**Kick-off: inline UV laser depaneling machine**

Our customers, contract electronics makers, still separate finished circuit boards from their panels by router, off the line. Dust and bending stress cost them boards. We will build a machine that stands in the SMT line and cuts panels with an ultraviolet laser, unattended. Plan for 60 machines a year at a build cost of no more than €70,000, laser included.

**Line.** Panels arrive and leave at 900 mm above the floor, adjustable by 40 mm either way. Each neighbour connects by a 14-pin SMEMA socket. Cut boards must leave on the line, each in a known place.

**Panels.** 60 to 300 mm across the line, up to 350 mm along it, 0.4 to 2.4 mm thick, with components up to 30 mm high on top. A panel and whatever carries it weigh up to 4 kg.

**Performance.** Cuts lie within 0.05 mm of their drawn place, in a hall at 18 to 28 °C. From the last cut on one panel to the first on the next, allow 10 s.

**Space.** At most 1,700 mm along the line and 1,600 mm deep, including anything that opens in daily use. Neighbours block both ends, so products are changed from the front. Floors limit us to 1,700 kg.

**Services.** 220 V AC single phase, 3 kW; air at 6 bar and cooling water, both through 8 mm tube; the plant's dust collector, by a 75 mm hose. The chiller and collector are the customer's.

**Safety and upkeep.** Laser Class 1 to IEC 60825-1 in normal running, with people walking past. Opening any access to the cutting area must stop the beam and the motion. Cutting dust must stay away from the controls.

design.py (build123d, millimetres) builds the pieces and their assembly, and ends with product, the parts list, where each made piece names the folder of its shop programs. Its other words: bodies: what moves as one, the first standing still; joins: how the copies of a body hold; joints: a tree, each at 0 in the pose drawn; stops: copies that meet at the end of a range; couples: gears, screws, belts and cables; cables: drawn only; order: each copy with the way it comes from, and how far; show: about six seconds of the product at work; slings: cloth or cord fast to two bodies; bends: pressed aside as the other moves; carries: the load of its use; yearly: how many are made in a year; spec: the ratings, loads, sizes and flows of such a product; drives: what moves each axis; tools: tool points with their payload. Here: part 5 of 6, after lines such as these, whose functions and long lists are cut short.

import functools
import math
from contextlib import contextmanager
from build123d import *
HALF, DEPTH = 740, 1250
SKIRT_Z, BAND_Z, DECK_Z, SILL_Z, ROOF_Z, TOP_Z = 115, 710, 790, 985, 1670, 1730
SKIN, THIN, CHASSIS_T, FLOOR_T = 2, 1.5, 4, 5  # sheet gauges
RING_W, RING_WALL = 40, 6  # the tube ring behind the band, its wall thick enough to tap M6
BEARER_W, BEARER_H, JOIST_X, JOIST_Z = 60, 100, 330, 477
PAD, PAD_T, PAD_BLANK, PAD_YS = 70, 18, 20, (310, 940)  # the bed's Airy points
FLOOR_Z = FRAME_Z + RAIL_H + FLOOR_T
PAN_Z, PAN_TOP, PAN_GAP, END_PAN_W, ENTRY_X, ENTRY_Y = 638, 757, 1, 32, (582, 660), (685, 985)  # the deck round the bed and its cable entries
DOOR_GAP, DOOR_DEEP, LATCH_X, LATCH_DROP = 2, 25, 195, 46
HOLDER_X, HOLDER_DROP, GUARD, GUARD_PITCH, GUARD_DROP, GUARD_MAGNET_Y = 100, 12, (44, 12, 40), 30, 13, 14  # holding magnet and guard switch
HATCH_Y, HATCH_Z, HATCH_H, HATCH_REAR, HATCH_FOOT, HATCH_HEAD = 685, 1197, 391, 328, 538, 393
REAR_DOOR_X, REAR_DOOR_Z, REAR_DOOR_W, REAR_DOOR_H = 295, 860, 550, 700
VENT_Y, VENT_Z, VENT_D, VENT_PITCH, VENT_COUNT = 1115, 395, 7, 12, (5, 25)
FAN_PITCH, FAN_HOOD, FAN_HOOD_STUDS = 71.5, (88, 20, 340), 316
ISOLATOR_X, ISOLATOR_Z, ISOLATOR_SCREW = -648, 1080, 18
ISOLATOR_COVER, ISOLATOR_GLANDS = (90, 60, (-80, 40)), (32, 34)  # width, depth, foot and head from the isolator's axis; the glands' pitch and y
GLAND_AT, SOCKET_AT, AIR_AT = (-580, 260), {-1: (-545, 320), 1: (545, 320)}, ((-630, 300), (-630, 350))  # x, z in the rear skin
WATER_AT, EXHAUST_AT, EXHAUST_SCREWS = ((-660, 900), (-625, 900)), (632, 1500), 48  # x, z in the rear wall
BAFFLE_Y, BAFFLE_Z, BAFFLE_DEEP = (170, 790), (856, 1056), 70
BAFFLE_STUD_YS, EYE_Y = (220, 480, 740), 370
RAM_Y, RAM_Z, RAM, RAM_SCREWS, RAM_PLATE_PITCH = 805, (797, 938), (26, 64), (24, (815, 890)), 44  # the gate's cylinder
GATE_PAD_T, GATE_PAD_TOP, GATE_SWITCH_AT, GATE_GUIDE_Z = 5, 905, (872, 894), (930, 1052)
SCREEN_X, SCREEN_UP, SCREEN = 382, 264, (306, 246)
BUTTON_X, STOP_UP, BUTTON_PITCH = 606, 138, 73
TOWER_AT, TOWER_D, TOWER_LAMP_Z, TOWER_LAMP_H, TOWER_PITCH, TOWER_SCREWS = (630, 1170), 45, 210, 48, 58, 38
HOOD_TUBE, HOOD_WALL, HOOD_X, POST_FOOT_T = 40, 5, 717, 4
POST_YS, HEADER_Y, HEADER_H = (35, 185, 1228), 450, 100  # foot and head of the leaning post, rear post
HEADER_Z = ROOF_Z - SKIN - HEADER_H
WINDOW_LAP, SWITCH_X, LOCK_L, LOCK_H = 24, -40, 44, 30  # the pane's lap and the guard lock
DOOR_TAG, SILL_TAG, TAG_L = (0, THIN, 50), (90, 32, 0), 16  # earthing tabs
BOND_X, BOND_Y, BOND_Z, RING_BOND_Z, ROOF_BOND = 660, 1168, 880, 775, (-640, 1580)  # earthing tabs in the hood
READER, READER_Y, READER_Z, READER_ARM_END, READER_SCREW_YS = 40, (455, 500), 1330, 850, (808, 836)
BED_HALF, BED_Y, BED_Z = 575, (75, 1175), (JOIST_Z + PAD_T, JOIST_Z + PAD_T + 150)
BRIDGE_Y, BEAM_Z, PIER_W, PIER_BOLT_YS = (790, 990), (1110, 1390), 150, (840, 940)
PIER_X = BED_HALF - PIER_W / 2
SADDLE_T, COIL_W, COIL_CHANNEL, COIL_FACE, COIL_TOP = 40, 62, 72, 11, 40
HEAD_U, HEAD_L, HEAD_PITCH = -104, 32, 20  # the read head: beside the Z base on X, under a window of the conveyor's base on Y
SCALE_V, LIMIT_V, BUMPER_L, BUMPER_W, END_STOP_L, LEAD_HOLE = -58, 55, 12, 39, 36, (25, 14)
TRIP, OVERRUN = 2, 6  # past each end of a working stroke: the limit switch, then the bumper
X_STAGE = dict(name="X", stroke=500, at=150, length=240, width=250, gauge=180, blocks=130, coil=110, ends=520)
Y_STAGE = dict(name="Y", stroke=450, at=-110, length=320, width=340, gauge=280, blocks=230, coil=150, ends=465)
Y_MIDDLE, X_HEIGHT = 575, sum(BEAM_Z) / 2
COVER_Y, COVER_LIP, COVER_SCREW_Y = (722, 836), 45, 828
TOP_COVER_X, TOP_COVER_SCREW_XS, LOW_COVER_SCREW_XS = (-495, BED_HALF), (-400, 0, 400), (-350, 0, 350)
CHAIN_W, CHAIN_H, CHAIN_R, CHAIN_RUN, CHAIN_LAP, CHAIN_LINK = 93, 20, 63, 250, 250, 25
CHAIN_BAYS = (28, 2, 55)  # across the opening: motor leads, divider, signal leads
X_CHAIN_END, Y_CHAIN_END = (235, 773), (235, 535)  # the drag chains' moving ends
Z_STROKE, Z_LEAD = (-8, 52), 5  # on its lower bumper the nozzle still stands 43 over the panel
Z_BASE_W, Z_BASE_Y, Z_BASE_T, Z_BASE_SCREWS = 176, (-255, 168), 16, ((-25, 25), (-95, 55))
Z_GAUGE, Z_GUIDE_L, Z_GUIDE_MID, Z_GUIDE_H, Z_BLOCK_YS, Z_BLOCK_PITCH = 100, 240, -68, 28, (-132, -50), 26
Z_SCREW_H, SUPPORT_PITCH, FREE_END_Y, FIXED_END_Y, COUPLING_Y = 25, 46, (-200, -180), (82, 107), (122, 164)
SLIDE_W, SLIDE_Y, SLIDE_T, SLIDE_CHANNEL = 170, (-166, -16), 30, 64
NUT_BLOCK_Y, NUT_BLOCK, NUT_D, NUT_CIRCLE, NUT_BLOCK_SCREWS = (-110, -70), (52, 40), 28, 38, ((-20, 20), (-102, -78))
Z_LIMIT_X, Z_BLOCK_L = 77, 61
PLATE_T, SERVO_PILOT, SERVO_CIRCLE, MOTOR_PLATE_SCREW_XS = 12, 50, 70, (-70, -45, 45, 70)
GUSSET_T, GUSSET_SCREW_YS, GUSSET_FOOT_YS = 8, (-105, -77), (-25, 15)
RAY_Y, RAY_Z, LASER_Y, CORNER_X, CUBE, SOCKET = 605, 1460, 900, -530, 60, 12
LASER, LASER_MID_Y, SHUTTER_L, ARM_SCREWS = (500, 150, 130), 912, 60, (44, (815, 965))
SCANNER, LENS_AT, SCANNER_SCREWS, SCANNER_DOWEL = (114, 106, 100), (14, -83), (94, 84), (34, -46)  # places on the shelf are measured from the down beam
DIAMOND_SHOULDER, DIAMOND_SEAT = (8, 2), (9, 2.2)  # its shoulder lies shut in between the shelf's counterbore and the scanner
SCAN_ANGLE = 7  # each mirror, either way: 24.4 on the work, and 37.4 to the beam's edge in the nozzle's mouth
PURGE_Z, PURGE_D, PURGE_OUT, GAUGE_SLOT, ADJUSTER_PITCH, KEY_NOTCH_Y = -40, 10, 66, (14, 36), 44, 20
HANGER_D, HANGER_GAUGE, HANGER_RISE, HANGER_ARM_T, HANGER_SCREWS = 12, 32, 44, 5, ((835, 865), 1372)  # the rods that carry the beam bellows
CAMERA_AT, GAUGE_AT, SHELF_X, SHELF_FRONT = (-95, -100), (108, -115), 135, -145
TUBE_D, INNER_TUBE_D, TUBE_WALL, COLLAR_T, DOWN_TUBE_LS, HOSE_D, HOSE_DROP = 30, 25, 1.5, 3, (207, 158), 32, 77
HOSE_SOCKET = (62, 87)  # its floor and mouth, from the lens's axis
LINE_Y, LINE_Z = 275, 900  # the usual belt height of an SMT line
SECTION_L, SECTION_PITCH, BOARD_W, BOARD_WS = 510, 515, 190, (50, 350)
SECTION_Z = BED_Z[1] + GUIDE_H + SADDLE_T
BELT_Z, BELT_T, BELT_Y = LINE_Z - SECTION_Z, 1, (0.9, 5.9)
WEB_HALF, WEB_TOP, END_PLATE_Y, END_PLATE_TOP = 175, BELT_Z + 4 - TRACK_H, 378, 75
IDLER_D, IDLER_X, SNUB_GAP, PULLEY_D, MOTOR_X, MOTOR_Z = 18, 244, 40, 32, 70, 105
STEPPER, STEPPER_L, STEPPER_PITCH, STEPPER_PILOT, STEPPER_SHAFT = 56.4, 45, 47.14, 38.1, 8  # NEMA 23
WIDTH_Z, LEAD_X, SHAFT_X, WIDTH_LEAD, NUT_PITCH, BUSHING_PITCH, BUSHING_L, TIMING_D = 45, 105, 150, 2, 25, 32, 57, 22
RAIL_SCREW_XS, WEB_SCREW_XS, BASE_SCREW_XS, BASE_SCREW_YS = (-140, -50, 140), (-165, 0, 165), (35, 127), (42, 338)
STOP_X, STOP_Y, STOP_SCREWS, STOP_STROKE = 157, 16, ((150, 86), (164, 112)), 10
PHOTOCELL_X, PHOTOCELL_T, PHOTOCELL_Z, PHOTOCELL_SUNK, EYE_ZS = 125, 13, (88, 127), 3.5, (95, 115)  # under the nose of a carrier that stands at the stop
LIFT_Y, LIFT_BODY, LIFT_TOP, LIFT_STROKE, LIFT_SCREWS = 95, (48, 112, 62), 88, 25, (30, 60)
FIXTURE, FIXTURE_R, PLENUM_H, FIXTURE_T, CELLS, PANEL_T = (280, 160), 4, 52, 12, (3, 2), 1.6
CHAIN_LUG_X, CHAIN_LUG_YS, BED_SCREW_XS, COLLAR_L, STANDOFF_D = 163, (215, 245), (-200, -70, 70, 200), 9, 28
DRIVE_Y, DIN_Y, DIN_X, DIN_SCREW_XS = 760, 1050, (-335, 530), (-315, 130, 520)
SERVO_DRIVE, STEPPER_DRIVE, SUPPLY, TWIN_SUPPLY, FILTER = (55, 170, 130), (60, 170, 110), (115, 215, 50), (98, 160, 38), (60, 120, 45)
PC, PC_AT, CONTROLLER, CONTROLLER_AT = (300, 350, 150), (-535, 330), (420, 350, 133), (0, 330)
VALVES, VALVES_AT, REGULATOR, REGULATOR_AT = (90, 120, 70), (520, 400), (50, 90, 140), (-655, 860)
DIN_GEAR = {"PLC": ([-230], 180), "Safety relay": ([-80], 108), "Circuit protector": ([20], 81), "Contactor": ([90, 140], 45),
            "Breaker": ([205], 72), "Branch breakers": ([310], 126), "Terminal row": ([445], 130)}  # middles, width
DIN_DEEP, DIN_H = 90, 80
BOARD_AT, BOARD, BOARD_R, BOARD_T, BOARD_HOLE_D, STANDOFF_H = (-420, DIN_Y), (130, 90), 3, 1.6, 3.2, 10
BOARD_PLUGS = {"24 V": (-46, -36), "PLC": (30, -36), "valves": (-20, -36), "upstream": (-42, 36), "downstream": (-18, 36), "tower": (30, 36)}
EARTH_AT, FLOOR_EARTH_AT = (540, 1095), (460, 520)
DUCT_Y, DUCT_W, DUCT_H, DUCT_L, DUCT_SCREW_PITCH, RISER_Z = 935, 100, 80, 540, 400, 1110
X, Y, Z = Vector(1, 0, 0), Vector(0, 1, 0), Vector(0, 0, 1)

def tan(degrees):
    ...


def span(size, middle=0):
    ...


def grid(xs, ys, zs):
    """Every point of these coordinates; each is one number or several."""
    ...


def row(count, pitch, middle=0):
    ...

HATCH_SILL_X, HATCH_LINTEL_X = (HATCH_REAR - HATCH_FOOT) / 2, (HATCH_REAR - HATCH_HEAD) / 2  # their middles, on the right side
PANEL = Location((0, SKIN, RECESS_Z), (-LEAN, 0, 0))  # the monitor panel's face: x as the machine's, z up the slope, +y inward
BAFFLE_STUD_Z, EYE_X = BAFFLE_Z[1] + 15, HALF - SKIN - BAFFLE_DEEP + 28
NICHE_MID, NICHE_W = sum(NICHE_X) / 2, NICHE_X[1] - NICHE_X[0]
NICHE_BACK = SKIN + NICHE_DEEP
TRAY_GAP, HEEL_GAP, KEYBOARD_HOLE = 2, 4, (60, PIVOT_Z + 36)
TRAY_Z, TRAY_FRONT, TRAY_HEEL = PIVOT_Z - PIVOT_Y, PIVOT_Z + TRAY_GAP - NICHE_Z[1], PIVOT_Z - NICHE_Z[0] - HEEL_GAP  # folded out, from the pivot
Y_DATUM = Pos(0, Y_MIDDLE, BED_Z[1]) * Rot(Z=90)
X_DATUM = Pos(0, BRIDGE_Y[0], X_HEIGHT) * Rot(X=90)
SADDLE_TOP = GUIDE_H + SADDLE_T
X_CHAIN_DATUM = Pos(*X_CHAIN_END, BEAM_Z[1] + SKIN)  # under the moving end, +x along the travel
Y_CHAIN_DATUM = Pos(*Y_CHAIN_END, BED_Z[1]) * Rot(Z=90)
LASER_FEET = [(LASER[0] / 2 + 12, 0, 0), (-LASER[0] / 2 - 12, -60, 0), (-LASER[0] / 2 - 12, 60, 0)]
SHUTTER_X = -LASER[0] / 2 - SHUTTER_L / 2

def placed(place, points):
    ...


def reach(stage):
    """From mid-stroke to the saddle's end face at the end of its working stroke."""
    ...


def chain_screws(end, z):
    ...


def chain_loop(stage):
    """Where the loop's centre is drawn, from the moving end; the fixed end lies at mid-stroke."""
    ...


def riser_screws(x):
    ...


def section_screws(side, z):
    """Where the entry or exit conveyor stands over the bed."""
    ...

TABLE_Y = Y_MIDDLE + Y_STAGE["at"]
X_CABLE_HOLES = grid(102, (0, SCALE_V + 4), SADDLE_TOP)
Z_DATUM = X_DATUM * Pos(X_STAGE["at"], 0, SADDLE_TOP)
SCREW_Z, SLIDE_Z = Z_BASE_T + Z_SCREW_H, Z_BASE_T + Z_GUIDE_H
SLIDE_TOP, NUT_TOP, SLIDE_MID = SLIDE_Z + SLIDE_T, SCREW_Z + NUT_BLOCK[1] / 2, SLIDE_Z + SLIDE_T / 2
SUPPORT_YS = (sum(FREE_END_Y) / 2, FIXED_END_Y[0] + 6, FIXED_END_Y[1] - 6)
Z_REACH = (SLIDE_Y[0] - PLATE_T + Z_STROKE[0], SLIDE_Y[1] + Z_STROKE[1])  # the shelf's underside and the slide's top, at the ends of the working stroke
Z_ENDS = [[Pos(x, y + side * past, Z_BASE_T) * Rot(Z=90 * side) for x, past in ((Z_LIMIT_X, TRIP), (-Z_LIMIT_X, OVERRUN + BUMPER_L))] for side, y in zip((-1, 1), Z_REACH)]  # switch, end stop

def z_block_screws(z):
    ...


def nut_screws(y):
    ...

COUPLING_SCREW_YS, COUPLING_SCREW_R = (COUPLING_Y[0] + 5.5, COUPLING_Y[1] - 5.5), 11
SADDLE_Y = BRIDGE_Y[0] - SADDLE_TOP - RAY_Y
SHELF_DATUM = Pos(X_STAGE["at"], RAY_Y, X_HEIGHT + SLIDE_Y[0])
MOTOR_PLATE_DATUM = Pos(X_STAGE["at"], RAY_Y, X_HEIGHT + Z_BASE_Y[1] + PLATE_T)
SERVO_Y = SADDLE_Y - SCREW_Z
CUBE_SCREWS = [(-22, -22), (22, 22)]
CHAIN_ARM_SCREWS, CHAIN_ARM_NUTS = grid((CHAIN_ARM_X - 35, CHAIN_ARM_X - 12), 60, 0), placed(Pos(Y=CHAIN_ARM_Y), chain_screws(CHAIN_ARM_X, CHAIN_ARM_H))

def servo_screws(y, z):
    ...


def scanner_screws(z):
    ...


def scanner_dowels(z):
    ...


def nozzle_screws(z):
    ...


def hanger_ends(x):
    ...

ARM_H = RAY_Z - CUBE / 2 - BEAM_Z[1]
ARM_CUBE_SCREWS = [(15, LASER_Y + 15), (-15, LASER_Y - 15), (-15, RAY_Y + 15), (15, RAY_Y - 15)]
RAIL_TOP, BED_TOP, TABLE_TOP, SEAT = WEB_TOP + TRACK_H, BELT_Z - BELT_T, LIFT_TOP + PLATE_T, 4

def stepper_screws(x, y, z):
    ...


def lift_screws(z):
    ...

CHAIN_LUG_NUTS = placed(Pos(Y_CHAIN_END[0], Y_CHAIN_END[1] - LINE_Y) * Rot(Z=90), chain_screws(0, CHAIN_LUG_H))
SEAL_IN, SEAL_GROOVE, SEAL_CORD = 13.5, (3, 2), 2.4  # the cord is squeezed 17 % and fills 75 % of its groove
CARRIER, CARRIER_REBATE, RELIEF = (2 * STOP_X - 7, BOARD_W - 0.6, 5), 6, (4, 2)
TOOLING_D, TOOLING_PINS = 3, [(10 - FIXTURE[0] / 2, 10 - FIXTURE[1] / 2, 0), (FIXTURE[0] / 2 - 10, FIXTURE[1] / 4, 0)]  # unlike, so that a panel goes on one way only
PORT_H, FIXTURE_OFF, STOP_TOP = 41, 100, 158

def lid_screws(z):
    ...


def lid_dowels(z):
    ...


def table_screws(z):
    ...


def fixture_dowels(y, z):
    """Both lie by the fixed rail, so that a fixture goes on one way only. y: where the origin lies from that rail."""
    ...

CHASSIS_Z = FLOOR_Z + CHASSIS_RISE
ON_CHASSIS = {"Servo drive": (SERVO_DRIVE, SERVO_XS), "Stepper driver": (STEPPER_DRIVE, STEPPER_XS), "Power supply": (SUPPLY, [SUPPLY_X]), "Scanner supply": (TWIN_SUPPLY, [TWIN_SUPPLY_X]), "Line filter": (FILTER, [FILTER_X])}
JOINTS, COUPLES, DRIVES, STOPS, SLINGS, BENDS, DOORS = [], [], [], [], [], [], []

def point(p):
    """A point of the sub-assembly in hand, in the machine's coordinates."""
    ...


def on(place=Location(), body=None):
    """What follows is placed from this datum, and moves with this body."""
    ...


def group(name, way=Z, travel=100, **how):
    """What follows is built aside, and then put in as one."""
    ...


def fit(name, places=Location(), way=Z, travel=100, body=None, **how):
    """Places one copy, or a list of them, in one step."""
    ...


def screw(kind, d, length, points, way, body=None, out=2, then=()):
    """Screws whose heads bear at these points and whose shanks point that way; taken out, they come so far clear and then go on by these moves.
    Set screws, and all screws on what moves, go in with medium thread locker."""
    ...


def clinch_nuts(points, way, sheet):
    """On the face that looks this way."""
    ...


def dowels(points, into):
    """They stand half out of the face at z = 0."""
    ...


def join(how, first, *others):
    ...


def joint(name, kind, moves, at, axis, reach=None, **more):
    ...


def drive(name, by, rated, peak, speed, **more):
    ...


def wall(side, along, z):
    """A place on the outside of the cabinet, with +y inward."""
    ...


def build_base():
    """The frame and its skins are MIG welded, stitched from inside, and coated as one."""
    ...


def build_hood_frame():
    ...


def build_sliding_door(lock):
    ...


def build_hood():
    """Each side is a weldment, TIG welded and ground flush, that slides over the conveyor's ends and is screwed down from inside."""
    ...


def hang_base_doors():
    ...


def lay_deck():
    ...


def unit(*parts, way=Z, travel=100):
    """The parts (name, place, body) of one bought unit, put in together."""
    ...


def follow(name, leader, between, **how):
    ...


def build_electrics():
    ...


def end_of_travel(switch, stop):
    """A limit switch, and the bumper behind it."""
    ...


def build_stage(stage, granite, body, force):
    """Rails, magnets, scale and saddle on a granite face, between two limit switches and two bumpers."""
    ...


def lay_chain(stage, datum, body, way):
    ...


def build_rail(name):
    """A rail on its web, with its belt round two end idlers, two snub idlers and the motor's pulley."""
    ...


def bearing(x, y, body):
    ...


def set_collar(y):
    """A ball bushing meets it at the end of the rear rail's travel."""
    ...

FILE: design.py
def build_conveyor(name):
    """The front rail is fixed; the rear one rides on two shafts and two lead screws, which a toothed belt keeps in step."""
    rail_body, driven, idle = f"{name} rear rail", f"{name} width screw", f"{name} second screw"
    rear, end = Pos(Y=BOARD_W) * Rot(Z=180), Pos(Y=END_PLATE_Y) * Rot(Z=180)
    flanges = BOARD_W + PLATE_T
    fit("Conveyor base")
    if name == "table":
        with on(Pos(Z=PLATE_T)), group("chain lug"):
            clinch_nuts(CHAIN_LUG_NUTS, -Z, fit("Chain lug"))
        screw("Button", 4, 10, grid(CHAIN_LUG_X, CHAIN_LUG_YS, PLATE_T + SKIN), -Z)
    fit("Fixed web")
    screw("Cap", 4, 16, grid(WEB_SCREW_XS, -PLATE_T / 2, 5), Z)
    bearing(LEAD_X, 0, driven)
    bearing(-LEAD_X, 0, idle)
    fit("Guide shaft", grid(span(2 * SHAFT_X), 0, WIDTH_Z), Y, 30)
    screw("Cap", 5, 16, grid(span(2 * SHAFT_X), -PLATE_T, WIDTH_Z), Y)
    set_collar(BOARD_WS[0] + PLATE_T + 5.5 - BUSHING_L - COLLAR_L / 2)
    with on(body=rail_body), group(f"{name} moving web", Y, 250):
        fit("Moving web", rear)
        fit("Ball bushing", grid(span(2 * SHAFT_X), flanges, WIDTH_Z), Y, BUSHING_L)
        screw("Cap", 4, 16, grid(span(2 * SHAFT_X), flanges + 6, span(BUSHING_PITCH, WIDTH_Z)), -Y)
    set_collar(BOARD_WS[1] + PLATE_T + 6.5 + COLLAR_L / 2)
    unit(("Lead screw", (-LEAD_X, 0, WIDTH_Z), idle), ("Lead nut", (-LEAD_X, flanges, WIDTH_Z), rail_body), way=Y, travel=260)
    with group(f"{name} end plate", Y, 30), on(end):
        fit("End plate")
        bearing(LEAD_X, 0, idle)
    screw("Cap", 4, 16, grid(WEB_SCREW_XS, END_PLATE_Y + PLATE_T / 2, 5), Z)
    screw("Cap", 5, 16, grid(span(2 * SHAFT_X), END_PLATE_Y + PLATE_T, WIDTH_Z), -Y)
    first = unit(("Width motor", Pos(LEAD_X, END_PLATE_Y + PLATE_T, WIDTH_Z) * Rot(Z=180)), ("Width motor screw", (LEAD_X, 0, WIDTH_Z), driven), ("Width motor nut", (LEAD_X, flanges, WIDTH_Z), rail_body), way=Y, travel=440)
    screw("Cap", 4, 12, stepper_screws(LEAD_X, END_PLATE_Y + 6, WIDTH_Z), Y, out=8)
    screw("Cap", 4, 16, grid(span(2 * LEAD_X), flanges + 6, span(NUT_PITCH, WIDTH_Z)), -Y, rail_body, out=8)
    pulleys = []
    for x, body in ((LEAD_X, driven), (-LEAD_X, idle)):
        pulleys.append(fit("Timing pulley", (x, 0, WIDTH_Z), -Y, 30, body))
        screw("Set", 4, 6, [(x, -27, WIDTH_Z + 9.5)], -Z, body)
        joint(body, "hinge", body, (x, 0, WIDTH_Z), Y)
    band = fit("Timing belt", in_place="wound")  # an endless belt, slid on together with its two pulleys
    joint(f"{name} width", "slide", rail_body, (0, BOARD_W, WIDTH_Z), Y, [w - BOARD_W for w in BOARD_WS], **({"after": {"panel": 2 * SECTION_PITCH, "fixture": FIXTURE_OFF}} if name == "table" else {}))
    drive(f"{name} width", first[:2], 400, 500, 10)  # it homes against the rear set collar at low current, by stall detection
    follow(driven, f"{name} width", first[1:], ratio=-360 / WIDTH_LEAD, unit=True)
    follow(idle, driven, pulleys[::-1], belt=band)
    fit("Photocell", way=Y, travel=30)
    screw("Cap", 3, 20, grid(PHOTOCELL_X, PHOTOCELL_T - PHOTOCELL_SUNK, EYE_ZS), -Y, out=6)
    build_rail(f"{name} front")
    with on(rear, rail_body):
        build_rail(f"{name} rear")
    if name == "table":
        stop = unit(("Stop cylinder",), ("Stop pin", Location(), "stop"), way=Y, travel=30)
        screw("Cap", 4, 35, [(x, 26, z) for x, z in STOP_SCREWS], -Y)
        joint("stop", "slide", "stop", (STOP_X, STOP_Y, 120), Z, (0, STOP_STROKE))
        drive("stop", stop, 90, 105, 200)  # the belts slow to 50 mm/s before the carrier meets it
        lift = unit(("Lift cylinder",), ("Lift plate", Location(), "lift"), travel=200)
        screw("Cap", 5, 16, lift_screws(6), Z)
        fit("Lift table", way=Y, travel=END_PLATE_Y + 20, body="lift")
        screw("Cap", 5, 16, table_screws(TABLE_TOP - 5.5), -Z, "lift", out=8)
        joint("lift", "slide", "lift", (0, LIFT_Y, LIFT_TOP), Z, (0, LIFT_STROKE))
        drive("lift", lift, 400, 480, 100)


def build_fixture():
    """The fixture stands on the lift's table by two dowels; it is lifted off and changed with the product, before the width is set."""
    with on(Pos(0, LIFT_Y, TABLE_TOP), "fixture"):
        with group("fixture"):
            plenum = fit("Plenum")
            fit("Vacuum fitting", (FIXTURE[0] / 2, 0, PORT_H), X, 20)
            dowels(lid_dowels(PLENUM_H), plenum)
            with on(Rot(Y=180)):
                dowels(fixture_dowels(LIFT_Y, 0), plenum)
            fit("Plenum seal", (0, 0, PLENUM_H - SEAL_GROOVE[1] + SEAL_CORD / 2), travel=20)
            fit("Vacuum plate", (0, 0, PLENUM_H))
            screw("Cap", 4, 16, lid_screws(PLENUM_H + FIXTURE_T - 5), -Z)
        # its weight and the two dowels hold it, and a hand lifts it off
        joint("fixture", "slide", "fixture", (0, 0, 0), Z, (0, FIXTURE_OFF), base="lift", comes_out=True, holds_by="hand", after={"panel": 2 * SECTION_PITCH})
    with on(Pos(0, BOARD_W / 2, BELT_Z), "panel"), group("carrier", -X, 450):
        carrier = fit("Carrier")
        join("press", carrier, *fit("Tooling pin", TOOLING_PINS, travel=20))
        join("rests", fit("Circuit panel", (0, 0, CARRIER[2]), travel=20), carrier)
    joint("panel", "slide", "panel", (0, BOARD_W / 2, BELT_Z), X, (0, 2 * SECTION_PITCH), loose=True)


def build_bed():
    """The Y stage is built on the bare granite; a crane lowers the whole by four eyes, and it is screwed down from above."""
    with group("granite base", Z, 500):
        bed = fit("Granite bed")
        fit("Granite post", grid(span(2 * PIER_X), 0, BED_Z[1]))
        screw("Cap", 12, 160, grid(span(2 * PIER_X), PIER_BOLT_YS, BED_Z[0] + 14), Z, out=16)
        with on(Y_DATUM):
            saddle_plate = build_stage(Y_STAGE, bed, "table", 200)
    screw("Cap", 12, 150, grid(span(2 * JOIST_X), PAD_YS, BED_Z[1] - 14), -Z, out=16)
    return saddle_plate


def build_table(saddle_plate):
    with on(Pos(0, LINE_Y, SECTION_Z), "table"):
        dowels(grid(0, BASE_SCREW_YS, 0), saddle_plate)
        with group("table conveyor", Z, 300):
            build_conveyor("table")
        screw("Cap", 6, 16, grid(span(2 * BASE_SCREW_XS[1]), BASE_SCREW_YS, PLATE_T - 6.5), -Z)
        build_fixture()
    lay_chain(Y_STAGE, Y_CHAIN_DATUM, "table", -Y)
    for side, name in ((-1, "entry"), (1, "exit")):
        fit("Conveyor standoff", section_screws(side, BED_Z[1]))
        with on(Pos(side * SECTION_PITCH, LINE_Y, SECTION_Z)), group(f"{name} conveyor", Z, 300):
            build_conveyor(name)
        screw("Cap", 6, 90, section_screws(side, SECTION_Z + PLATE_T - 6.5), -Z)


def build_focus_axis(saddle_plate):
    dowels(grid(0, Z_BASE_SCREWS[1], 0), saddle_plate)
    fit("Z base")
    screw("Cap", 6, 20, grid(*Z_BASE_SCREWS, Z_BASE_T - 7), -Z)
    fit("Z rail", [Pos(x, Z_GUIDE_MID, Z_BASE_T) * Rot(Z=90) for x in span(Z_GAUGE)])
    screw("Cap", 4, 20, grid(span(Z_GAUGE), row(4, 60, Z_GUIDE_MID), Z_BASE_T + 9.5), -Z)
    for y in Z_BLOCK_YS:
        fit("Z block", [Pos(x, y, Z_BASE_T) * Rot(Z=90) for x in span(Z_GAUGE)], Y, 90 - y, "head")
    for switch, stop in Z_ENDS:
        end_of_travel(switch, stop)
    with group("ball screw set"):
        spindle = unit(("Ball screw", Location(), "Z screw"), ("Ball nut", Location(), "head"))
        fit("Nut block", way=-Y, travel=140, body="head")
        screw("Cap", 5, 20, nut_screws(NUT_BLOCK_Y[1] + 10), -Y, "head")
        for name, rings, way in (("Fixed support", "Fixed support rings", Y), ("Free support", "Free support ring", -Y)):
            join("press", spindle[0], unit((name, (0, 0, Z_BASE_T)), (rings, (0, 0, SCREW_Z), "Z screw"), way=way)[1])
        fit("Lock nut", (0, FIXED_END_Y[1] + 1, SCREW_Z), Y, 40, "Z screw")
        coupling = fit("Coupling", (0, 0, SCREW_Z), Y, 30, "Z screw")
        screw("Cap", 4, 12, grid(4, COUPLING_SCREW_YS, SCREW_Z + COUPLING_SCREW_R), -X, "Z screw", out=14)
    screw("Cap", 6, 45, grid(span(SUPPORT_PITCH), SUPPORT_YS, Z_BASE_T + 32.5), -Z)
    fit("Z slide", body="head")
    screw("Cap", 4, 20, z_block_screws(SLIDE_TOP - 14), -Z, "head")
    screw("Cap", 5, 16, grid(*NUT_BLOCK_SCREWS, SLIDE_TOP - 5.5), -Z, "head")
    joint("Z", "slide", "head", (0, 0, SCREW_Z), Y, (Z_STROKE[0] - OVERRUN, Z_STROKE[1] + OVERRUN))
    joint("Z screw", "hinge", "Z screw", (0, 0, SCREW_Z), Y)
    follow("Z screw", "Z", spindle, ratio=-360 / Z_LEAD, unit=True)
    return spindle[0], coupling


def hold_tube(way, d, side):
    """A set screw in a mirror cube, on the tube in the mouth that lies against this way."""
    screw("Set", 4, 12, [way * (SOCKET / 2 - CUBE / 2) + Y * side * (d / 2 + 12)], -Y * side)


def cube_place(at, x, z):
    return Location(Plane(origin=at, x_dir=x, z_dir=z))


def build_head():
    with on(SHELF_DATUM, "head"):
        with group("head", -Y, 150):
            shelf, (near, far) = fit("Shelf"), scanner_dowels(0)
            dowels([near], shelf)
            # the dowel by the beam's inlet places the scanner; the diamond pin, pressed in with its lands square to the line between the two, only keeps it from turning
            join("press", shelf, fit("Diamond pin", Location(Plane(origin=Vector(far) - Z * DIAMOND_SEAT[1], x_dir=Vector(far) - Vector(near), z_dir=Z)), travel=20))
            with on(cube_place((0, 0, CUBE / 2), Y, -Z)):
                fit("Mirror cube", way=-Z)
                fit("Lower tube", Pos(Z=SOCKET - CUBE / 2) * Rot(X=180), -Z, 30)
                hold_tube(Z, TUBE_D, 1)
            screw("Cap", 4, 20, grid(span(40), -15, -PLATE_T), Z)
            x, y = LENS_AT
            mirrors = [Pos(0, y, CUBE / 2) * Rot(Z=-45), Pos(x, y, CUBE / 2) * Rot(X=90) * Rot(Z=-45)]
            scanner, *rotors = unit(("Scanner",), ("Scan mirror", mirrors[0], "scan x"), ("Scan mirror", mirrors[1], "scan y"))
            for name, rotor, place, axis in zip(("scan x", "scan y"), rotors, mirrors, (Z, Y)):
                joint(name, "hinge", name, place.position, axis, span(2 * SCAN_ANGLE))
                drive(name, [scanner, rotor], 0.02, 0.1, 700)
            screw("Cap", 4, 16, scanner_screws(4.5 - PLATE_T), Z, out=6)
            fit("Field lens", (x, y, 0), -Z, 40)
            nozzle = fit("Fume nozzle", way=-Z, travel=60)
            join("clamp", fit("Hose clamp", (x + HOSE_SOCKET[1] - 7, y, -HOSE_DROP), X, 20), nozzle)
            join("glue", fit("Purge fitting", (x, y - PURGE_OUT, PURGE_Z), -Y, 20), nozzle)
            screw("Cap", 4, 12, nozzle_screws(-PLATE_T - 4), Z)
            with on(Pos(*CAMERA_AT)):
                fit("Camera lens")
                screw("Cap", 4, 12, grid(span(44), 0, 4), -Z)
                fit("Camera", travel=20)
                fit("Ring light", way=-Z, travel=30)
            with on(Pos(*GAUGE_AT)):
                fit("Height sensor")
                screw("Button", 4, 10, grid(span(36), 0, 3), -Z)
            fit("Gusset", grid(span(SLIDE_W + GUSSET_T), 0, 0))
            screw("Cap", 4, 20, grid(span(SLIDE_W + GUSSET_T), GUSSET_FOOT_YS, -PLATE_T), Z)
        screw("Cap", 5, 20, grid(span(Z_GAUGE), SADDLE_Y - SLIDE_MID, -PLATE_T), Z, out=30)
        for side in (-1, 1):
            screw("Cap", 5, 20, grid(side * (SLIDE_W / 2 + GUSSET_T), SADDLE_Y - SLIDE_MID, [y - SLIDE_Y[0] for y in GUSSET_SCREW_YS]), -X * side)


def build_bridge():
    beam, top = fit("Granite beam"), BEAM_Z[1]
    screw("Cap", 12, 300, grid(span(2 * PIER_X), PIER_BOLT_YS, top - 14), -Z)
    with on(X_DATUM):
        saddle_plate = build_stage(X_STAGE, beam, "carriage", 150)
    for side in (-1, 1):
        fit("Wiring duct", Pos(side * BED_HALF, DUCT_Y, RISER_Z) * Rot(Y=90 * side), X * side)
        screw("Button", 4, 10, riser_screws(side * (BED_HALF + 2)), -X * side)
    with on(Pos(-BED_HALF - READER / 2, 0, READER_Z)):
        with group("reader", -X):
            fit("Reader arm")
            fit("Code reader", way=-Y)
            screw("Button", 4, 10, grid(0, span(20, READER_Y[1] + 20), READER / 2), -Z)
        screw("Cap", 5, 12, grid(READER / 2 - 3, READER_SCREW_YS, 0), X, out=READER)
    with group("top cover"):
        cover = fit("Top cover", (0, 0, top))
        clinch_nuts(placed(Pos(*X_CHAIN_END, top), chain_screws(-X_STAGE["at"], 0)), -Z, cover)
    screw("Button", 5, 12, grid(TOP_COVER_SCREW_XS, COVER_SCREW_Y, top + SKIN), -Z)
    fit("Low cover", (0, 0, BEAM_Z[0]), -Z, 30)
    screw("Button", 5, 12, grid(LOW_COVER_SCREW_XS, COVER_SCREW_Y, BEAM_Z[0] - SKIN), Z)
    with on(Z_DATUM, "carriage"):
        spindle, coupling = build_focus_axis(saddle_plate)
    with on(body="carriage"):
        build_head()
    with on(MOTOR_PLATE_DATUM, "carriage"):
        with group("motor plate", Z, 120):
            fit("Motor plate")
            with on(Pos(Z=CUBE / 2)):
                fit("Mirror cube")
                fit("Upper tube", Pos(Z=SOCKET + 5 - CUBE / 2) * Rot(X=180), -Z, 50)
                hold_tube(Z, INNER_TUBE_D, -1)
            screw("Cap", 4, 20, [(x, y, -PLATE_T) for x, y in CUBE_SCREWS], Z)
        screw("Cap", 5, 16, grid(MOTOR_PLATE_SCREW_XS, SADDLE_Y - Z_BASE_T / 2, -6), -Z)
        servo = unit(("Z servo", (0, SERVO_Y, 0)), ("Z servo rotor", (0, SERVO_Y, 0), "Z screw"))
        join("clamp", coupling, spindle, servo[1])
        screw("Cap", 5, 16, servo_screws(SERVO_Y, 7), -Z)
        drive("Z", servo, 720, 2160, 50, brake=True)
        with group("chain arm"):
            clinch_nuts(CHAIN_ARM_NUTS, -Z, fit("Chain arm"))
        screw("Cap", 4, 10, placed(Pos(Z=SKIN), CHAIN_ARM_SCREWS), -Z)
    lay_chain(X_STAGE, X_CHAIN_DATUM, "carriage", Z)
    with on(Pos(0, LASER_MID_Y, top)):
        fit("Laser")
        screw("Cap", 6, 25, placed(Pos(Z=10), LASER_FEET), -Z)
    with on(Pos(SHUTTER_X, LASER_Y, top)):
        fit("Shutter")
        screw("Cap", 4, 12, grid(-10, span(66), 5), -Z)
    first, second = cube_place((CORNER_X, LASER_Y, RAY_Z), -X, Y), cube_place((CORNER_X, RAY_Y, RAY_Z), -Y, -X)
    with group("optics", -X, 60):
        fit("Optics arm", (CORNER_X, 0, top))
        with group("corner mirrors"):
            with on(first):
                fit("Mirror cube")
                fit("Cross tube", Pos(Z=SOCKET - CUBE / 2) * Rot(X=180), -Z, 30)
                hold_tube(Z, TUBE_D, 1)
            with on(second):
                fit("Mirror cube", way=X, travel=30)
                hold_tube(X, TUBE_D, 1)
        screw("Cap", 4, 30, [(CORNER_X + x, y, top + 18) for x, y in ARM_CUBE_SCREWS], Z)
        fit("Beam expander", (CORNER_X + CUBE / 2, LASER_Y, RAY_Z), X, 30)
        with on(first):
            hold_tube(X, TUBE_D, 1)
    screw("Cap", 6, 40, grid(span(ARM_SCREWS[0], CORNER_X), ARM_SCREWS[1], top + ARM_H - 14), -Z)
    mouth = (CORNER_X + CUBE / 2, RAY_Y, RAY_Z)
    collars = [fit("Bellows collar", mouth, X, 20)]
    with on(second):
        hold_tube(Z, TUBE_D, 1)
    with on(MOTOR_PLATE_DATUM * Pos(Z=CUBE / 2), "carriage"):
        collars.append(fit("Bellows collar", Pos(X=-CUBE / 2) * Rot(Z=180), -X, 20))
        hold_tube(X, TUBE_D, -1)
    for side in (-1, 1):
        fit("Hanger arm", (side * (BED_HALF + HANGER_ARM_T / 2), 0, 0), X * side, 20)
        screw("Cap", 5, 16, grid(side * (BED_HALF + HANGER_ARM_T), *HANGER_SCREWS), -X * side)
    with group("beam bellows"):
        bellows = fit("Beam bellows", mouth, body="carriage")
        fit("Hanger rod", hanger_ends(0), -X, 2 * BED_HALF)
    for side in (-1, 1):
        screw("Cap", 5, 16, hanger_ends(side * (BED_HALF + HANGER_ARM_T)), -X * side)
    join("glue", bellows, *collars)
    SLINGS.append([bellows, "frame", "carriage"])


build_base()
build_electrics()
Y_SADDLE = build_bed()
hang_base_doors()
lay_deck()
build_table(Y_SADDLE)
build_bridge()
build_sliding_door(build_hood_frame())
build_hood()

# ---------------------------------------------------------------- cables and hoses
CABLES, TERMINALS = [], {}
POWER, FEEDBACK, SIGNAL, CONTROL, MAINS, AIR, EARTH = "#e0701a rubber", "#5a3d8a rubber", "#74777b rubber", "#22398f rubber", "black rubber", "#3c9be0 plastic", "#9fc020 rubber"
OVER_Z, UNDER_BED, GAP_X, LANE_GAP = CHASSIS_Z + SERVO_DRIVE[2] + 15, 440, BED_HALF + 15, 0.7
HUB_Y, HUB_Z = 490, MOTOR_Z  # where a conveyor's leads gather, behind its end plate


def way(body, *corners):
    """Corners of a route on one body, from the datum in hand; a fourth number is the bend's radius."""
    return [(body, Vector(point(tuple(c)[:3])), tuple(c)[3:]) for c in corners]


def lead(d, finish, route):
    """A cable along straight runs, bent at four diameters."""
    route = [b for a, b in zip([None] + route, route) if a is None or (a[1] - b[1]).length > 0.01]
    runs = [b[1] - a[1] for a, b in zip(route, route[1:])]
    stops = [(route[0][0], route[0][1], runs[0])]
    for k, (body, corner, radius) in enumerate(route[1:-1]):
        before, after = runs[k], runs[k + 1]
        room = min(before.length / (2 if k else 1), after.length / (2 if k < len(runs) - 2 else 1))
        reach = min((radius[0] if radius else 4 * d) * tan(before.get_angle(after) / 2), room)
        stops += [(body, corner - before.normalized() * reach, before), (body, corner + after.normalized() * reach, after)]
    stops.append((route[-1][0], route[-1][1], runs[-1]))
    stops = [b for a, b in zip([None] + stops, stops) if a is None or (a[1] - b[1]).length > 0.5]
    CABLES.append({"d": d, "finish": finish, "through": [[body, [round(v, 1) for v in p], [round(v, 3) for v in run.normalized()]] for body, p, run in stops]})


def abreast(route, shift):
    """The route of a lead that starts so far beside a loom's middle line, and keeps its place round the corners."""
    beside_it = []
    for k, (body, corner, radius) in enumerate(route):
        before = (corner - route[k - 1][1] if k else route[1][1] - corner).normalized()
        mitre = (before + (route[k + 1][1] - corner).normalized()).normalized() if k + 1 < len(route) else before
        beside_it.append((body, corner + shift - before * (shift.dot(mitre) / before.dot(mitre)), radius))
        shift -= mitre * (2 * shift.dot(mitre))
    return beside_it


def terminals(name, x, width, ys, z):
    TERMINALS[name] = [(u, y, z, max(z + 35, OVER_Z) + 9 * k) for k, y in enumerate(ys) for u in row(int(width // 9), 9, x)]


def feed_from(name, y, z):
    """From a unit's next free terminal, over the gear and down to this lane."""
    x, at, top, over = TERMINALS[name].pop(0)
    return way("frame", (x, at, top), (x, at, over), (x, y, over), (x, y, z))


def loom(layer, route, leads):
    """Leads (unit, d, finish, tail) side by side: along the duct in this layer, then along the route; a tail goes on from the route's end. One without a unit is a gap."""
    z, edge = CHASSIS_Z + 7 + 9 * layer, -sum(d + LANE_GAP for _, d, _, _ in leads) / 2
    first = route[0][1]
    middle = way("frame", (0, DUCT_Y, z), (first.X, DUCT_Y, z)) + [(body, Vector(p.X, p.Y, p.Z or z), r) for body, p, r in route]
    middle = [b for a, b in zip([None] + middle, middle) if a is None or a[1] != b[1]]
    for source, d, finish, tail in leads:
        lane = abreast(middle, Y * (edge + (d + LANE_GAP) / 2))
        edge += d + LANE_GAP
        if source is None:
            continue
        start = feed_from(source, lane[0][1].Y, z) + lane[1:] if source != "valves" else feed_from(source, lane[3][1].Y, 0)[:3] + way("frame", (first.X, lane[3][1].Y, OVER_Z)) + lane[4:]
        lead(d, finish, start[:-1] + tail(lane[-1][1]))


def in_bays(motors, signals):
    """The leads of a drag chain, each kind in the middle of its side of the divider."""
    power, signal = ((bay - sum(d + LANE_GAP for _, d, _, _ in leads)) / 2 for bay, leads in zip(CHAIN_BAYS[::2], (motors, signals)))
    before, between, after = ([(None, width - LANE_GAP, None, None)] for width in (power, power + CHAIN_BAYS[1] + signal, signal))
    return before + motors + between + signals + after


def wire_cabinet():
    for name, (size, xs) in ON_CHASSIS.items():
        for k, x in enumerate(xs):
            terminals(f"{name} {k + 1}" if len(xs) > 1 else name, x, size[0] - 10, span(size[1] / 2, DRIVE_Y)[::-1], CHASSIS_Z + size[2])
    for name, (xs, width) in DIN_GEAR.items():
        for k, x in enumerate(xs):
            terminals(f"{name} {k + 1}" if len(xs) > 1 else name, x, width, span(DIN_DEEP - 16, DIN_Y), CHASSIS_Z + DIN_H - 23)
    terminals("PC", PC_AT[0] + 70, 135, (PC_AT[1] + 110, PC_AT[1] + 60), FLOOR_Z + PC[2])
    terminals("Laser controller", CONTROLLER_AT[0] - 20, 60, [CONTROLLER_AT[1] + 110], FLOOR_Z + CONTROLLER[2])
    terminals("valves", VALVES_AT[0] - 5, 63, [VALVES_AT[1] + 30], FLOOR_Z + VALVES[2])
    terminals("gate and purge valves", VALVES_AT[0], 45, [VALVES_AT[1] - 30], FLOOR_Z + VALVES[2])
    TERMINALS["board"] = [(BOARD_AT[0] + x, BOARD_AT[1] + y, CHASSIS_Z + STANDOFF_H + BOARD_T, OVER_Z + 9 * (y > 0)) for x, y in BOARD_PLUGS.values()]
    TERMINALS["earth"] = [(x + 16, y, z + 9, OVER_Z) for (x, y), z in ((EARTH_AT, CHASSIS_Z), (FLOOR_EARTH_AT, FLOOR_Z))]
    TERMINALS["regulator"] = [(REGULATOR_AT[0] + 20, REGULATOR_AT[1] + 18, FLOOR_Z + 110, OVER_Z - 15)]
    servos, steppers = ([f"{name} {k}" for k in (1, 2, 3)] for name in ("Servo drive", "Stepper driver"))
    links = [("Circuit protector", "board", 4, CONTROL), ("PLC", "board", 7, SIGNAL), ("board", "valves", 4, SIGNAL),
             ("Breaker", "Line filter", 8, MAINS), ("Line filter", "Terminal row", 8, MAINS), ("Terminal row", "Branch breakers", 8, MAINS), *[("Terminal row", "earth", 4, EARTH)] * 2,
             *[("Branch breakers", unit_name, 6, MAINS) for unit_name in ("Power supply", "PC", "Laser controller", *servos, "Contactor 1")],
             ("Contactor 1", "Contactor 2", 6, MAINS), ("Contactor 2", "Scanner supply", 6, MAINS), ("Power supply", "Circuit protector", 8, CONTROL),
             *[("Circuit protector", unit_name, 5, CONTROL) for unit_name in ("Terminal row", "Safety relay", "PLC", servos[2])],
             ("Circuit protector", "Contactor 1", 8, CONTROL), ("Contactor 1", "Contactor 2", 8, CONTROL), *[("Contactor 2", unit_name, 6, CONTROL) for unit_name in steppers],
             *[("Safety relay", unit_name, 4, CONTROL) for unit_name in ("Contactor 1", "Contactor 2", "Laser controller", *servos, "valves")],
             *[(first, second, 4, SIGNAL) for first, second in zip(["PLC", *steppers], steppers)],
             *[("PC", unit_name, 5, SIGNAL) for unit_name in ("PLC", "Laser controller", *servos)],
             *[("PLC", unit_name, 4, SIGNAL) for unit_name in ("Safety relay", "valves", "regulator")]]
    for k, (first, second, d, finish) in enumerate(links):
        y, z = DUCT_Y - 40 + 8 * (k % 11), CHASSIS_Z + 16 + 9 * (k // 11)
        lead(d, finish, feed_from(first, y, z) + feed_from(second, y, z)[::-1])
    # to the isolator and back: up through the left cable entry, forward under the entry conveyor, and up behind the cheek
    (gland_x, gland_z), (pitch, gland_y), breaker = GLAND_AT, ISOLATOR_GLANDS, feed_from("Breaker", DUCT_Y, 0)[0][1]
    supply = way("frame", (gland_x, DEPTH + 24, gland_z), (gland_x, 1130, gland_z), (gland_x, 1130, 400), (gland_x, 700, 400), (-652, 700, 400))
    switched = way("frame", breaker, (breaker.X, breaker.Y, 375), (-565, breaker.Y, 375), (-565, 715, 375), (-620, 715, 375))
    for route, x in zip((supply, switched), span(pitch, ISOLATOR_X)):
        foot = route[-1][1]
        lead(10, MAINS, route + way("frame", (foot.X, foot.Y, 690), (foot.X, 150, 690), (foot.X, 150, 840), (x, gland_y, 840), (x, gland_y, ISOLATOR_Z - 28)))
    tag_z = ISOLATOR_Z + ISOLATOR_COVER[2][0] + 30
    lead(3, EARTH, way("frame", (ISOLATOR_X, ISOLATOR_COVER[1] - TAG_L, tag_z), (ISOLATOR_X - 10, gland_y + 2, tag_z)))  # the supply lead's earth core, to the cover
    (x, y), air_z, inside = REGULATOR_AT, FLOOR_Z + 90, DEPTH - 22
    (inlet_x, inlet_z), (outlet_x, outlet_z) = AIR_AT
    lead(8, AIR, way("frame", (inlet_x, inside, inlet_z), (inlet_x, 1040, inlet_z), (x, 980, air_z), (x, y + 25, air_z)))
    valves_y, port_z = VALVES_AT[1] + VALVES[1] / 2, FLOOR_Z + 40
    lead(8, AIR, way("frame", (x, y - 25, air_z), (x, 640, port_z), (x, 560, port_z), (VALVES_AT[0] - 20, 560, port_z), (VALVES_AT[0] - 20, valves_y, port_z)))
    lead(8, AIR, way("frame", (outlet_x, inside, outlet_z), (outlet_x, 680, outlet_z), (outlet_x, 580, air_z), (VALVES_AT[0] + 20, 580, port_z), (VALVES_AT[0] + 20, valves_y, port_z)))  # the ejector's exhaust


def chain_way(stage, datum, body):
    loop, low, high = chain_loop(stage) - CHAIN_R, CHAIN_H / 2, CHAIN_H / 2 + 2 * CHAIN_R
    with on(datum):
        return way("frame", (-stage["at"], 0, low)) + way(f"{stage['name']} chain", (loop, 0, low, CHAIN_R), (loop, 0, high, CHAIN_R)) + way(body, (0, 0, high), (10, 0, high))


def conveyor_leads(name, x, body, driver):
    out, plug = WEB_HALF + 10, PLATE_T + STEPPER_L + 2
    by_web, under_lift = PHOTOCELL_T / 2, LIFT_TOP - 22

    def tail(*parts):
        def route(end):
            with on(Pos(x, LINE_Y, SECTION_Z)):
                u, y = end.X - x, end.Y - LINE_Y
                return way(body, (u, y, parts[0][1][0][2])) + [stop for on_body, corners in parts for stop in way(on_body or body, *[(a, y if b is None else b, c) for a, b, c in corners])]
        return route
    return [(driver, 5, POWER, tail((None, [(LEAD_X, None, WIDTH_Z), (LEAD_X, END_PLATE_Y + plug, WIDTH_Z)]))),
            (driver, 5, POWER, tail((None, [(WEB_HALF - 15, None, HUB_Z), (WEB_HALF - 15, 440, HUB_Z), (30 - WEB_HALF, 465, HUB_Z + 15)]), (f"{name} rear rail", [(-MOTOR_X, BOARD_W + plug + 30, MOTOR_Z), (-MOTOR_X, BOARD_W + plug, MOTOR_Z)]))),
            (driver, 5, POWER, tail((None, [(out, None, HUB_Z), (out, -plug - 30, MOTOR_Z), (MOTOR_X, -plug - 30, MOTOR_Z), (MOTOR_X, -plug, MOTOR_Z)]))),
            ("PLC", 4, SIGNAL, tail((None, [(-out, None, HUB_Z), (-out, by_web, HUB_Z), (-SHAFT_X, by_web, HUB_Z), (-SHAFT_X, by_web, under_lift),
                                           (PHOTOCELL_X, by_web, under_lift), (PHOTOCELL_X, by_web, PHOTOCELL_Z[0])])))]

def wire_table():
    def tail(*corners, lifted=()):
        """From the chain's moving end; x and y are the table conveyor's, None keeps the lead's lane."""
        def route(end):
            with on(Pos(0, LINE_Y, SECTION_Z)):
                return way("table", *[(end.X if x is None else x, y, z) for x, y, z in corners]) + way("lift", *lifted)
        return route

    def by_hub(k, onward):
        def route(end):
            return way("table", (end.X, LINE_Y + END_PLATE_Y, end.Z)) + onward(Vector(end.X, LINE_Y + HUB_Y - 15 + 8 * k, 0))
        return route

    def to_cylinder(k, x, z, *corners):
        """Forward over the chain, and down beside it."""
        return tail((None, 300 + 8 * k, exit_z), (None, 300 + 8 * k, over + 6 * k), (None, corners[0][1], over + 6 * k), (x, corners[0][1], over + 6 * k), (x, corners[0][1], z), *corners)

    exit_z, saddle_y, front = 2 * CHAIN_R + CHAIN_H / 2 - SADDLE_TOP, TABLE_Y - LINE_Y, LIFT_Y - LIFT_BODY[1] / 2
    beside_x, under, over, port_z = WEB_HALF + 4, 24 - SADDLE_TOP, exit_z + 18, TABLE_TOP + PORT_H
    *motors, eye = [(unit_name, d, finish, by_hub(k, onward)) for k, (unit_name, d, finish, onward) in enumerate(conveyor_leads("table", 0, "table", "Stepper driver 2"))]
    air = [("valves", 6, AIR, tail((None, 310, exit_z), (None, 310, 115), (None, LIFT_Y + 40, 115), lifted=[(205, LIFT_Y, port_z), (FIXTURE[0] / 2 + 14, LIFT_Y, port_z)])),
           ("valves", 4, AIR, tail((None, 292, exit_z), (None, 292, over), (None, 13, over), (STOP_X + 12, 13, over))),
           *[(source, 4, finish, to_cylinder(k, beside_x - 1 + 4 * k, z, (x, 20 + 5 * k, z), (x, front, z)))
             for k, (source, finish, x, z) in enumerate((("valves", AIR, 12, 68), ("valves", AIR, 0, 63), ("PLC", SIGNAL, -12, 58)))]]
    coil_lead = ("Servo drive 2", 8, POWER, tail((None, 330, exit_z), (beside_x + 2, 330, exit_z), (beside_x + 2, 330, under), (beside_x + 2, saddle_y + 35, under), (COIL_W / 2, saddle_y + 35, under)))
    scale_lead = ("Servo drive 2", 5, FEEDBACK, tail((None, 345, exit_z), (beside_x, 345, exit_z), (beside_x, 345, under + 10), (beside_x, saddle_y + 10, under + 10), (beside_x, saddle_y, under), (-SCALE_V, saddle_y, under), (-SCALE_V, saddle_y + HEAD_U + HEAD_L / 2, under)))
    y, z = BRIDGE_Y[0] - 55, BED_Z[1] + CHAIN_H / 2
    route = way("frame", (GAP_X, DUCT_Y, UNDER_BED), (GAP_X, y, UNDER_BED), (GAP_X, y, z + 35), (GAP_X - 80, y, z + 35), (GAP_X - 160, y, z), (Y_CHAIN_END[0], y, z)) + chain_way(Y_STAGE, Y_CHAIN_DATUM, "table")
    loom(7, route, in_bays([coil_lead, *motors], [eye, *air, scale_lead]))
    for side, name, k in ((-1, "entry", 1), (1, "exit", 3)):
        x, y = side * (SECTION_PITCH + LEAD_X), LINE_Y + HUB_Y
        loom(4, way("frame", (x, DUCT_Y, UNDER_BED), (x, y, UNDER_BED), (x, y, SECTION_Z)), conveyor_leads(name, side * SECTION_PITCH, "frame", f"Stepper driver {k}"))


def wire_head():
    def tail(x, *corners, head=()):
        """From the chain's moving end, forward at this x; places are measured from the down beam and the floor."""
        def route(end):
            with on(Pos(X_STAGE["at"], RAY_Y, 0)):
                return way("carriage", (x, end.Y - RAY_Y, end.Z), *[(x if a is None else a, b, end.Z if c is None else c) for a, b, c in corners]) + way("head", *head)
        return route

    def to_head(x, a, b, c):
        """A loop that gives with the focus slide."""
        return tail(x, (None, 40, None), (None, 40, shelf + 270), head=[(a, b, shelf + 190), (a, b, shelf + c)])

    shelf, servo_z, hole_x, under = SHELF_DATUM.position.Z, MOTOR_PLATE_DATUM.position.Z, X_CABLE_HOLES[0][0], BRIDGE_Y[0] - RAY_Y - 20
    scale_z = X_HEIGHT + SCALE_V + 3
    purge_y = LENS_AT[1] - PURGE_OUT - 4
    motors = [("Servo drive 3", 8, POWER, tail(116, (None, SERVO_Y, servo_z + 70), (40, SERVO_Y, servo_z + 70))),
              ("Servo drive 1", 8, POWER, tail(125, (None, 80, None), (hole_x, 80, X_HEIGHT), (hole_x, under, X_HEIGHT), (X_STAGE["coil"] / 2, under, X_HEIGHT))),
              ("gate and purge valves", 6, AIR, tail(133, (None, 40, None), (None, 40, shelf + 270), head=[(LENS_AT[0], purge_y - 35, shelf + 170), (LENS_AT[0], purge_y - 35, shelf + PURGE_Z), (LENS_AT[0], purge_y, shelf + PURGE_Z)]))]
    leads = [("Servo drive 3", 5, FEEDBACK, tail(140, (None, SERVO_Y, servo_z + 100), (40, SERVO_Y, servo_z + 100))),
             ("Servo drive 1", 5, FEEDBACK, tail(147, (None, 70, None), (None, 70, X_HEIGHT), (hole_x, 70, scale_z), (hole_x, under, scale_z), (HEAD_U + HEAD_L / 2, under, scale_z))),
             *[("Servo drive 3", 4, SIGNAL, tail(x, (None, 88, None), (None, 88, X_HEIGHT + y), (Z_LIMIT_X + 7, 88, X_HEIGHT + y))) for x, y in zip((157, 153), (Z_REACH[0] - TRIP, Z_REACH[1] + TRIP))],
             ("PC", 6, SIGNAL, to_head(163, LENS_AT[0] + 10, LENS_AT[1] + 30, SCANNER[2] + 6)),
             ("Scanner supply", 5, CONTROL, to_head(170, LENS_AT[0] - 10, LENS_AT[1] + 30, SCANNER[2] + 6)),
             ("PC", 5, SIGNAL, to_head(176, *CAMERA_AT, 102)),
             ("PC", 4, CONTROL, tail(181, (None, 40, None), (None, 40, shelf + 270), head=[(-SHELF_X - 8, CAMERA_AT[1] - 15, shelf + 170), (-SHELF_X - 16, CAMERA_AT[1], shelf - 63), (CAMERA_AT[0] - 35, CAMERA_AT[1], shelf - 63)])),
             ("PC", 4, SIGNAL, to_head(186, *GAUGE_AT, 50))]
    x, z = GAP_X + 12, BEAM_Z[1] + SKIN + CHAIN_H / 2
    loom(6, way("frame", (x, DUCT_Y, z), (450, DUCT_Y, z), (450, X_CHAIN_END[1], z)) + chain_way(X_STAGE, X_CHAIN_DATUM, "carriage"), in_bays(motors, leads))
    spigot, clip_y, clip_z = SHELF_DATUM.position + Vector(LENS_AT[0] + HOSE_SOCKET[1], LENS_AT[1], -HOSE_DROP), HEADER_Y + HOOD_TUBE / 2 + 26, HEADER_Z - HOSE_D / 2 - 3
    lead(HOSE_D, "#8e9296 plastic", way("head", spigot - X * (HOSE_SOCKET[1] - HOSE_SOCKET[0]), (*(spigot + X * 100), 100), (*(spigot + Vector(100, -130, 190)), 100))
         + way("frame", (120, clip_y - 110, clip_z - 170, 100), (170, clip_y, clip_z, 100), (540, clip_y, clip_z, 100), (540, 900, clip_z + 30), (EXHAUST_AT[0], 1140, EXHAUST_AT[1]), (EXHAUST_AT[0], DEPTH + 14, EXHAUST_AT[1])))


def fixed(*corners):
    """A tail on the frame; None keeps the lead's lane."""
    return lambda end: way("frame", *[[lane if v is None else v for v, lane in zip(corner, end)] for corner in corners])


def wire_wall(side):
    """The gate's cylinder and switch, and the guard switches of the hatch and the rear door."""
    def at(inward):
        return side * (HALF - SKIN - inward)

    x, z, ram_x, switch_in = side * (ENTRY_X[1] - 10), BAFFLE_Z[1], at(GATE_PAD_T + RAM[0]), DOOR_DEEP + GUARD[1]
    hatch_y, hatch_z, rear_z, (gate_y, gate_z) = HATCH_Y + HATCH_LINTEL_X, HATCH_Z + HATCH_H - 35, REAR_DOOR_Z + REAR_DOOR_H - 35, GATE_SWITCH_AT
    leads = [("PLC", 4, SIGNAL, fixed((None, None, z + 25), (side * EYE_X, BAFFLE_Y[1] - 30, z + 25), (side * EYE_X, EYE_Y + 16, z + 25)))]
    leads += [(source, 4, finish, fixed((None, None, port), (ram_x - side * 25, RAM_Y, port), (ram_x, RAM_Y, port)))
              for source, finish, port in (("gate and purge valves", AIR, RAM_Z[1] - 15), ("PLC", SIGNAL, RAM_Z[0] + 70), ("gate and purge valves", AIR, RAM_Z[0] + 40))]
    leads += [("Safety relay", 4, CONTROL, fixed((None, None, hatch_z), (at(70), hatch_y, hatch_z), (at(switch_in), hatch_y, hatch_z))),
              ("Safety relay", 4, CONTROL, fixed((None, None, gate_z - 20), (at(45), gate_y, gate_z - 20), (at(GATE_PAD_T + GUARD[1]), gate_y, gate_z - 20))),
              ("Safety relay", 4, CONTROL, fixed((None, None, 1420), (at(58), None, 1420), (at(58), 1175, 1420), (side * REAR_DOOR_X, 1175, 1420), (side * REAR_DOOR_X, 1175, rear_z), (side * REAR_DOOR_X, DEPTH - SKIN - switch_in, rear_z)))]
    y = BAFFLE_Y[1] + 30
    loom(3, way("frame", (x, DUCT_Y, JOIST_Z + 80), (x, y, JOIST_Z + 80), (x, y, SECTION_Z)), leads)


def wire_frame():
    top, laser_x = BEAM_Z[1], LASER[0] / 2 + 20
    for side in (-1, 1):
        x, z = side * (GAP_X + 22), X_HEIGHT + LEAD_HOLE[0]
        switch_x, y = side * (reach(X_STAGE) + TRIP), BRIDGE_Y[0] - LEAD_HOLE[1]
        loom(5, way("frame", (x, DUCT_Y, UNDER_BED + 60), (x, y, UNDER_BED + 60), (x, y, SECTION_Z)), [("Servo drive 1", 4, SIGNAL, fixed((None, None, z), (switch_x, y, z), (switch_x, y, X_HEIGHT + LIMIT_V - 7)))])
        x, y, z = -GAP_X - 48 - 3 * side, Y_MIDDLE + side * (Y_STAGE["ends"] + 20), BED_Z[1] + LEAD_HOLE[1]
        switch_y = Y_MIDDLE + side * (reach(Y_STAGE) + TRIP)
        loom(3, way("frame", (x, DUCT_Y, z)), [("Servo drive 2", 4, SIGNAL, fixed((None, None, z), (None, y, z), (-LEAD_HOLE[0], y, z), (-LEAD_HOLE[0], switch_y, z), (7 - LIMIT_V, switch_y, z)))])
        wire_wall(side)
        x = side * (GAP_X + 65)
        loom(5, way("frame", (x, DUCT_Y, 0), (x, VENT_Y, 0)), [("Terminal row", 4, CONTROL, fixed((None, None, None), (None, None, VENT_Z), (side * (HALF - SKIN - FAN_HOOD[1] - 25), VENT_Y, VENT_Z)))])
        x, z = SOCKET_AT[side]
        loom(4, way("frame", (x, DUCT_Y, 0), (x, 1190, 0)), [("board", 5, SIGNAL, fixed((None, None, None), (None, None, z), (x, DEPTH - 16, z)))])
    x, y, z = GAP_X + 55, HEADER_Y + HOOD_TUBE / 2 + 12, HEADER_Z - LOCK_H / 2
    loom(5, way("frame", (x - 8, DUCT_Y, top)), [("board", 5, SIGNAL, fixed((None, None, 1625), (*TOWER_AT, 1625), (*TOWER_AT, ROOF_Z + 40)))])
    lead(14, MAINS, way("frame", (180, CONTROLLER_AT[1] + 110, FLOOR_Z + CONTROLLER[2]), (180, CONTROLLER_AT[1] + 110, 380), (180, DUCT_Y - 35, 380), (x + 5, DUCT_Y - 35, 380), (x + 5, DUCT_Y - 35, top + 80), (laser_x + 80, LASER_MID_Y - 35, top + 80), (laser_x, LASER_MID_Y - 35, top + 80)))
    loom(6, way("frame", (-GAP_X - 12, DUCT_Y, top)), [("Safety relay", 4, CONTROL, fixed((None, None, z), (None, y + 60, z), (SWITCH_X, y + 60, z), (SWITCH_X, y, z))),
                                                       ("Safety relay", 4, CONTROL, fixed((None, None, top + 135), (SHUTTER_X, None, top + 135), (SHUTTER_X, LASER_Y, top + 135), (SHUTTER_X, LASER_Y, RAY_Z + 30)))])
    x, y, z = -BED_HALF - READER / 2, READER_ARM_END + 22, READER_Z - 10
    loom(2, way("frame", (x, DUCT_Y, UNDER_BED), (x, y, UNDER_BED), (x, y, SECTION_Z)), [("PC", 5, SIGNAL, fixed((None, None, z), (x, READER_Y[1], z)))])
    for k, ((x, z), y) in enumerate(zip(WATER_AT, (25, 50))):
        bend, behind = laser_x + 70 - 25 * k, BRIDGE_Y[1] + 55 - 20 * k
        lead(8, AIR, way("frame", (laser_x, LASER_MID_Y + y, top + 50), (bend, LASER_MID_Y + y, top + 50), (bend, behind, top + 50), (x, behind, top + 50), (x, 1130, top), (x, 1130, z), (x, DEPTH - 22, z)))


def wire_console():
    """The leads pass under the sliding door and rise in front of it."""
    def on_panel(*corners):
        def route(end):
            with on(PANEL):
                return way("frame", *[(end.X if x is None else x, y, z) for x, y, z in corners])
        return route

    def keyboard(end):
        hole_x, hole_z = NICHE_MID + KEYBOARD_HOLE[0], KEYBOARD_HOLE[1]
        return way("frame", (end.X, end.Y, 920), (end.X - 30, 53, hole_z), (hole_x, 53, hole_z), (hole_x, NICHE_BACK - 12, hole_z)) + way("tray", (hole_x, 8, TRAY_Z + 8), (hole_x, -10, TRAY_Z + 8))

    foot = SCREEN_UP - SCREEN[1] / 2 - 10
    leads = [("PC", 3, MAINS, keyboard)]
    leads += [(source, 5, finish, on_panel((None, 27, 40), (None, 27, z), (x, 20, z), (x, 20, foot))) for source, finish, x, z in (("PC", SIGNAL, 480, 80), ("Terminal row", CONTROL, 510, 90))]
    leads += [("Safety relay" if k < 2 else "PLC", 4, CONTROL, on_panel((None, 27, 40), (None, 27, STOP_UP + k * BUTTON_PITCH), (BUTTON_X + 9.5, 27, STOP_UP + k * BUTTON_PITCH))) for k in range(4)]
    x, y, z = GAP_X + 50, ENTRY_Y[0] + 20, PAN_Z + 40
    loom(0, way("frame", (x, DUCT_Y, 0), (x, y, 0), (x, y, z), (x, 195, z), (x, 195, 850), (x, 38, 850), (x, 38, 900)), leads)


def bond_panels():
    """An earth lead from each lift-off door to its sill, from the walls to the base's ring, and from the roof to the left wall."""
    (door_x, door_y, door_z), (sill_x, sill_y, _) = DOOR_TAG, SILL_TAG
    for place in DOORS:
        with on(place):
            lead(3, EARTH, way("frame", (door_x, door_y + TAG_L, door_z), (door_x, 45, door_z), (sill_x, sill_y, door_z), (sill_x, sill_y, TAG_L)))
    for place in (wall("left", BOND_Y, 0), wall("right", BOND_Y, 0), wall("rear", BOND_X, 0)):
        with on(place):
            lead(3, EARTH, way("frame", (0, SKIN + TAG_L, BOND_Z), (0, 72, BOND_Z), (0, 72, RING_BOND_Z), (0, SKIN + RING_W + TAG_L, RING_BOND_Z)))
    x, z = ROOF_BOND
    lead(3, EARTH, way("frame", (x, BOND_Y, ROOF_Z - SKIN - TAG_L), (x, BOND_Y, z), (SKIN + TAG_L - HALF, BOND_Y, z)))


wire_cabinet()
bond_panels()
wire_table()
wire_head()
wire_frame()
wire_console()
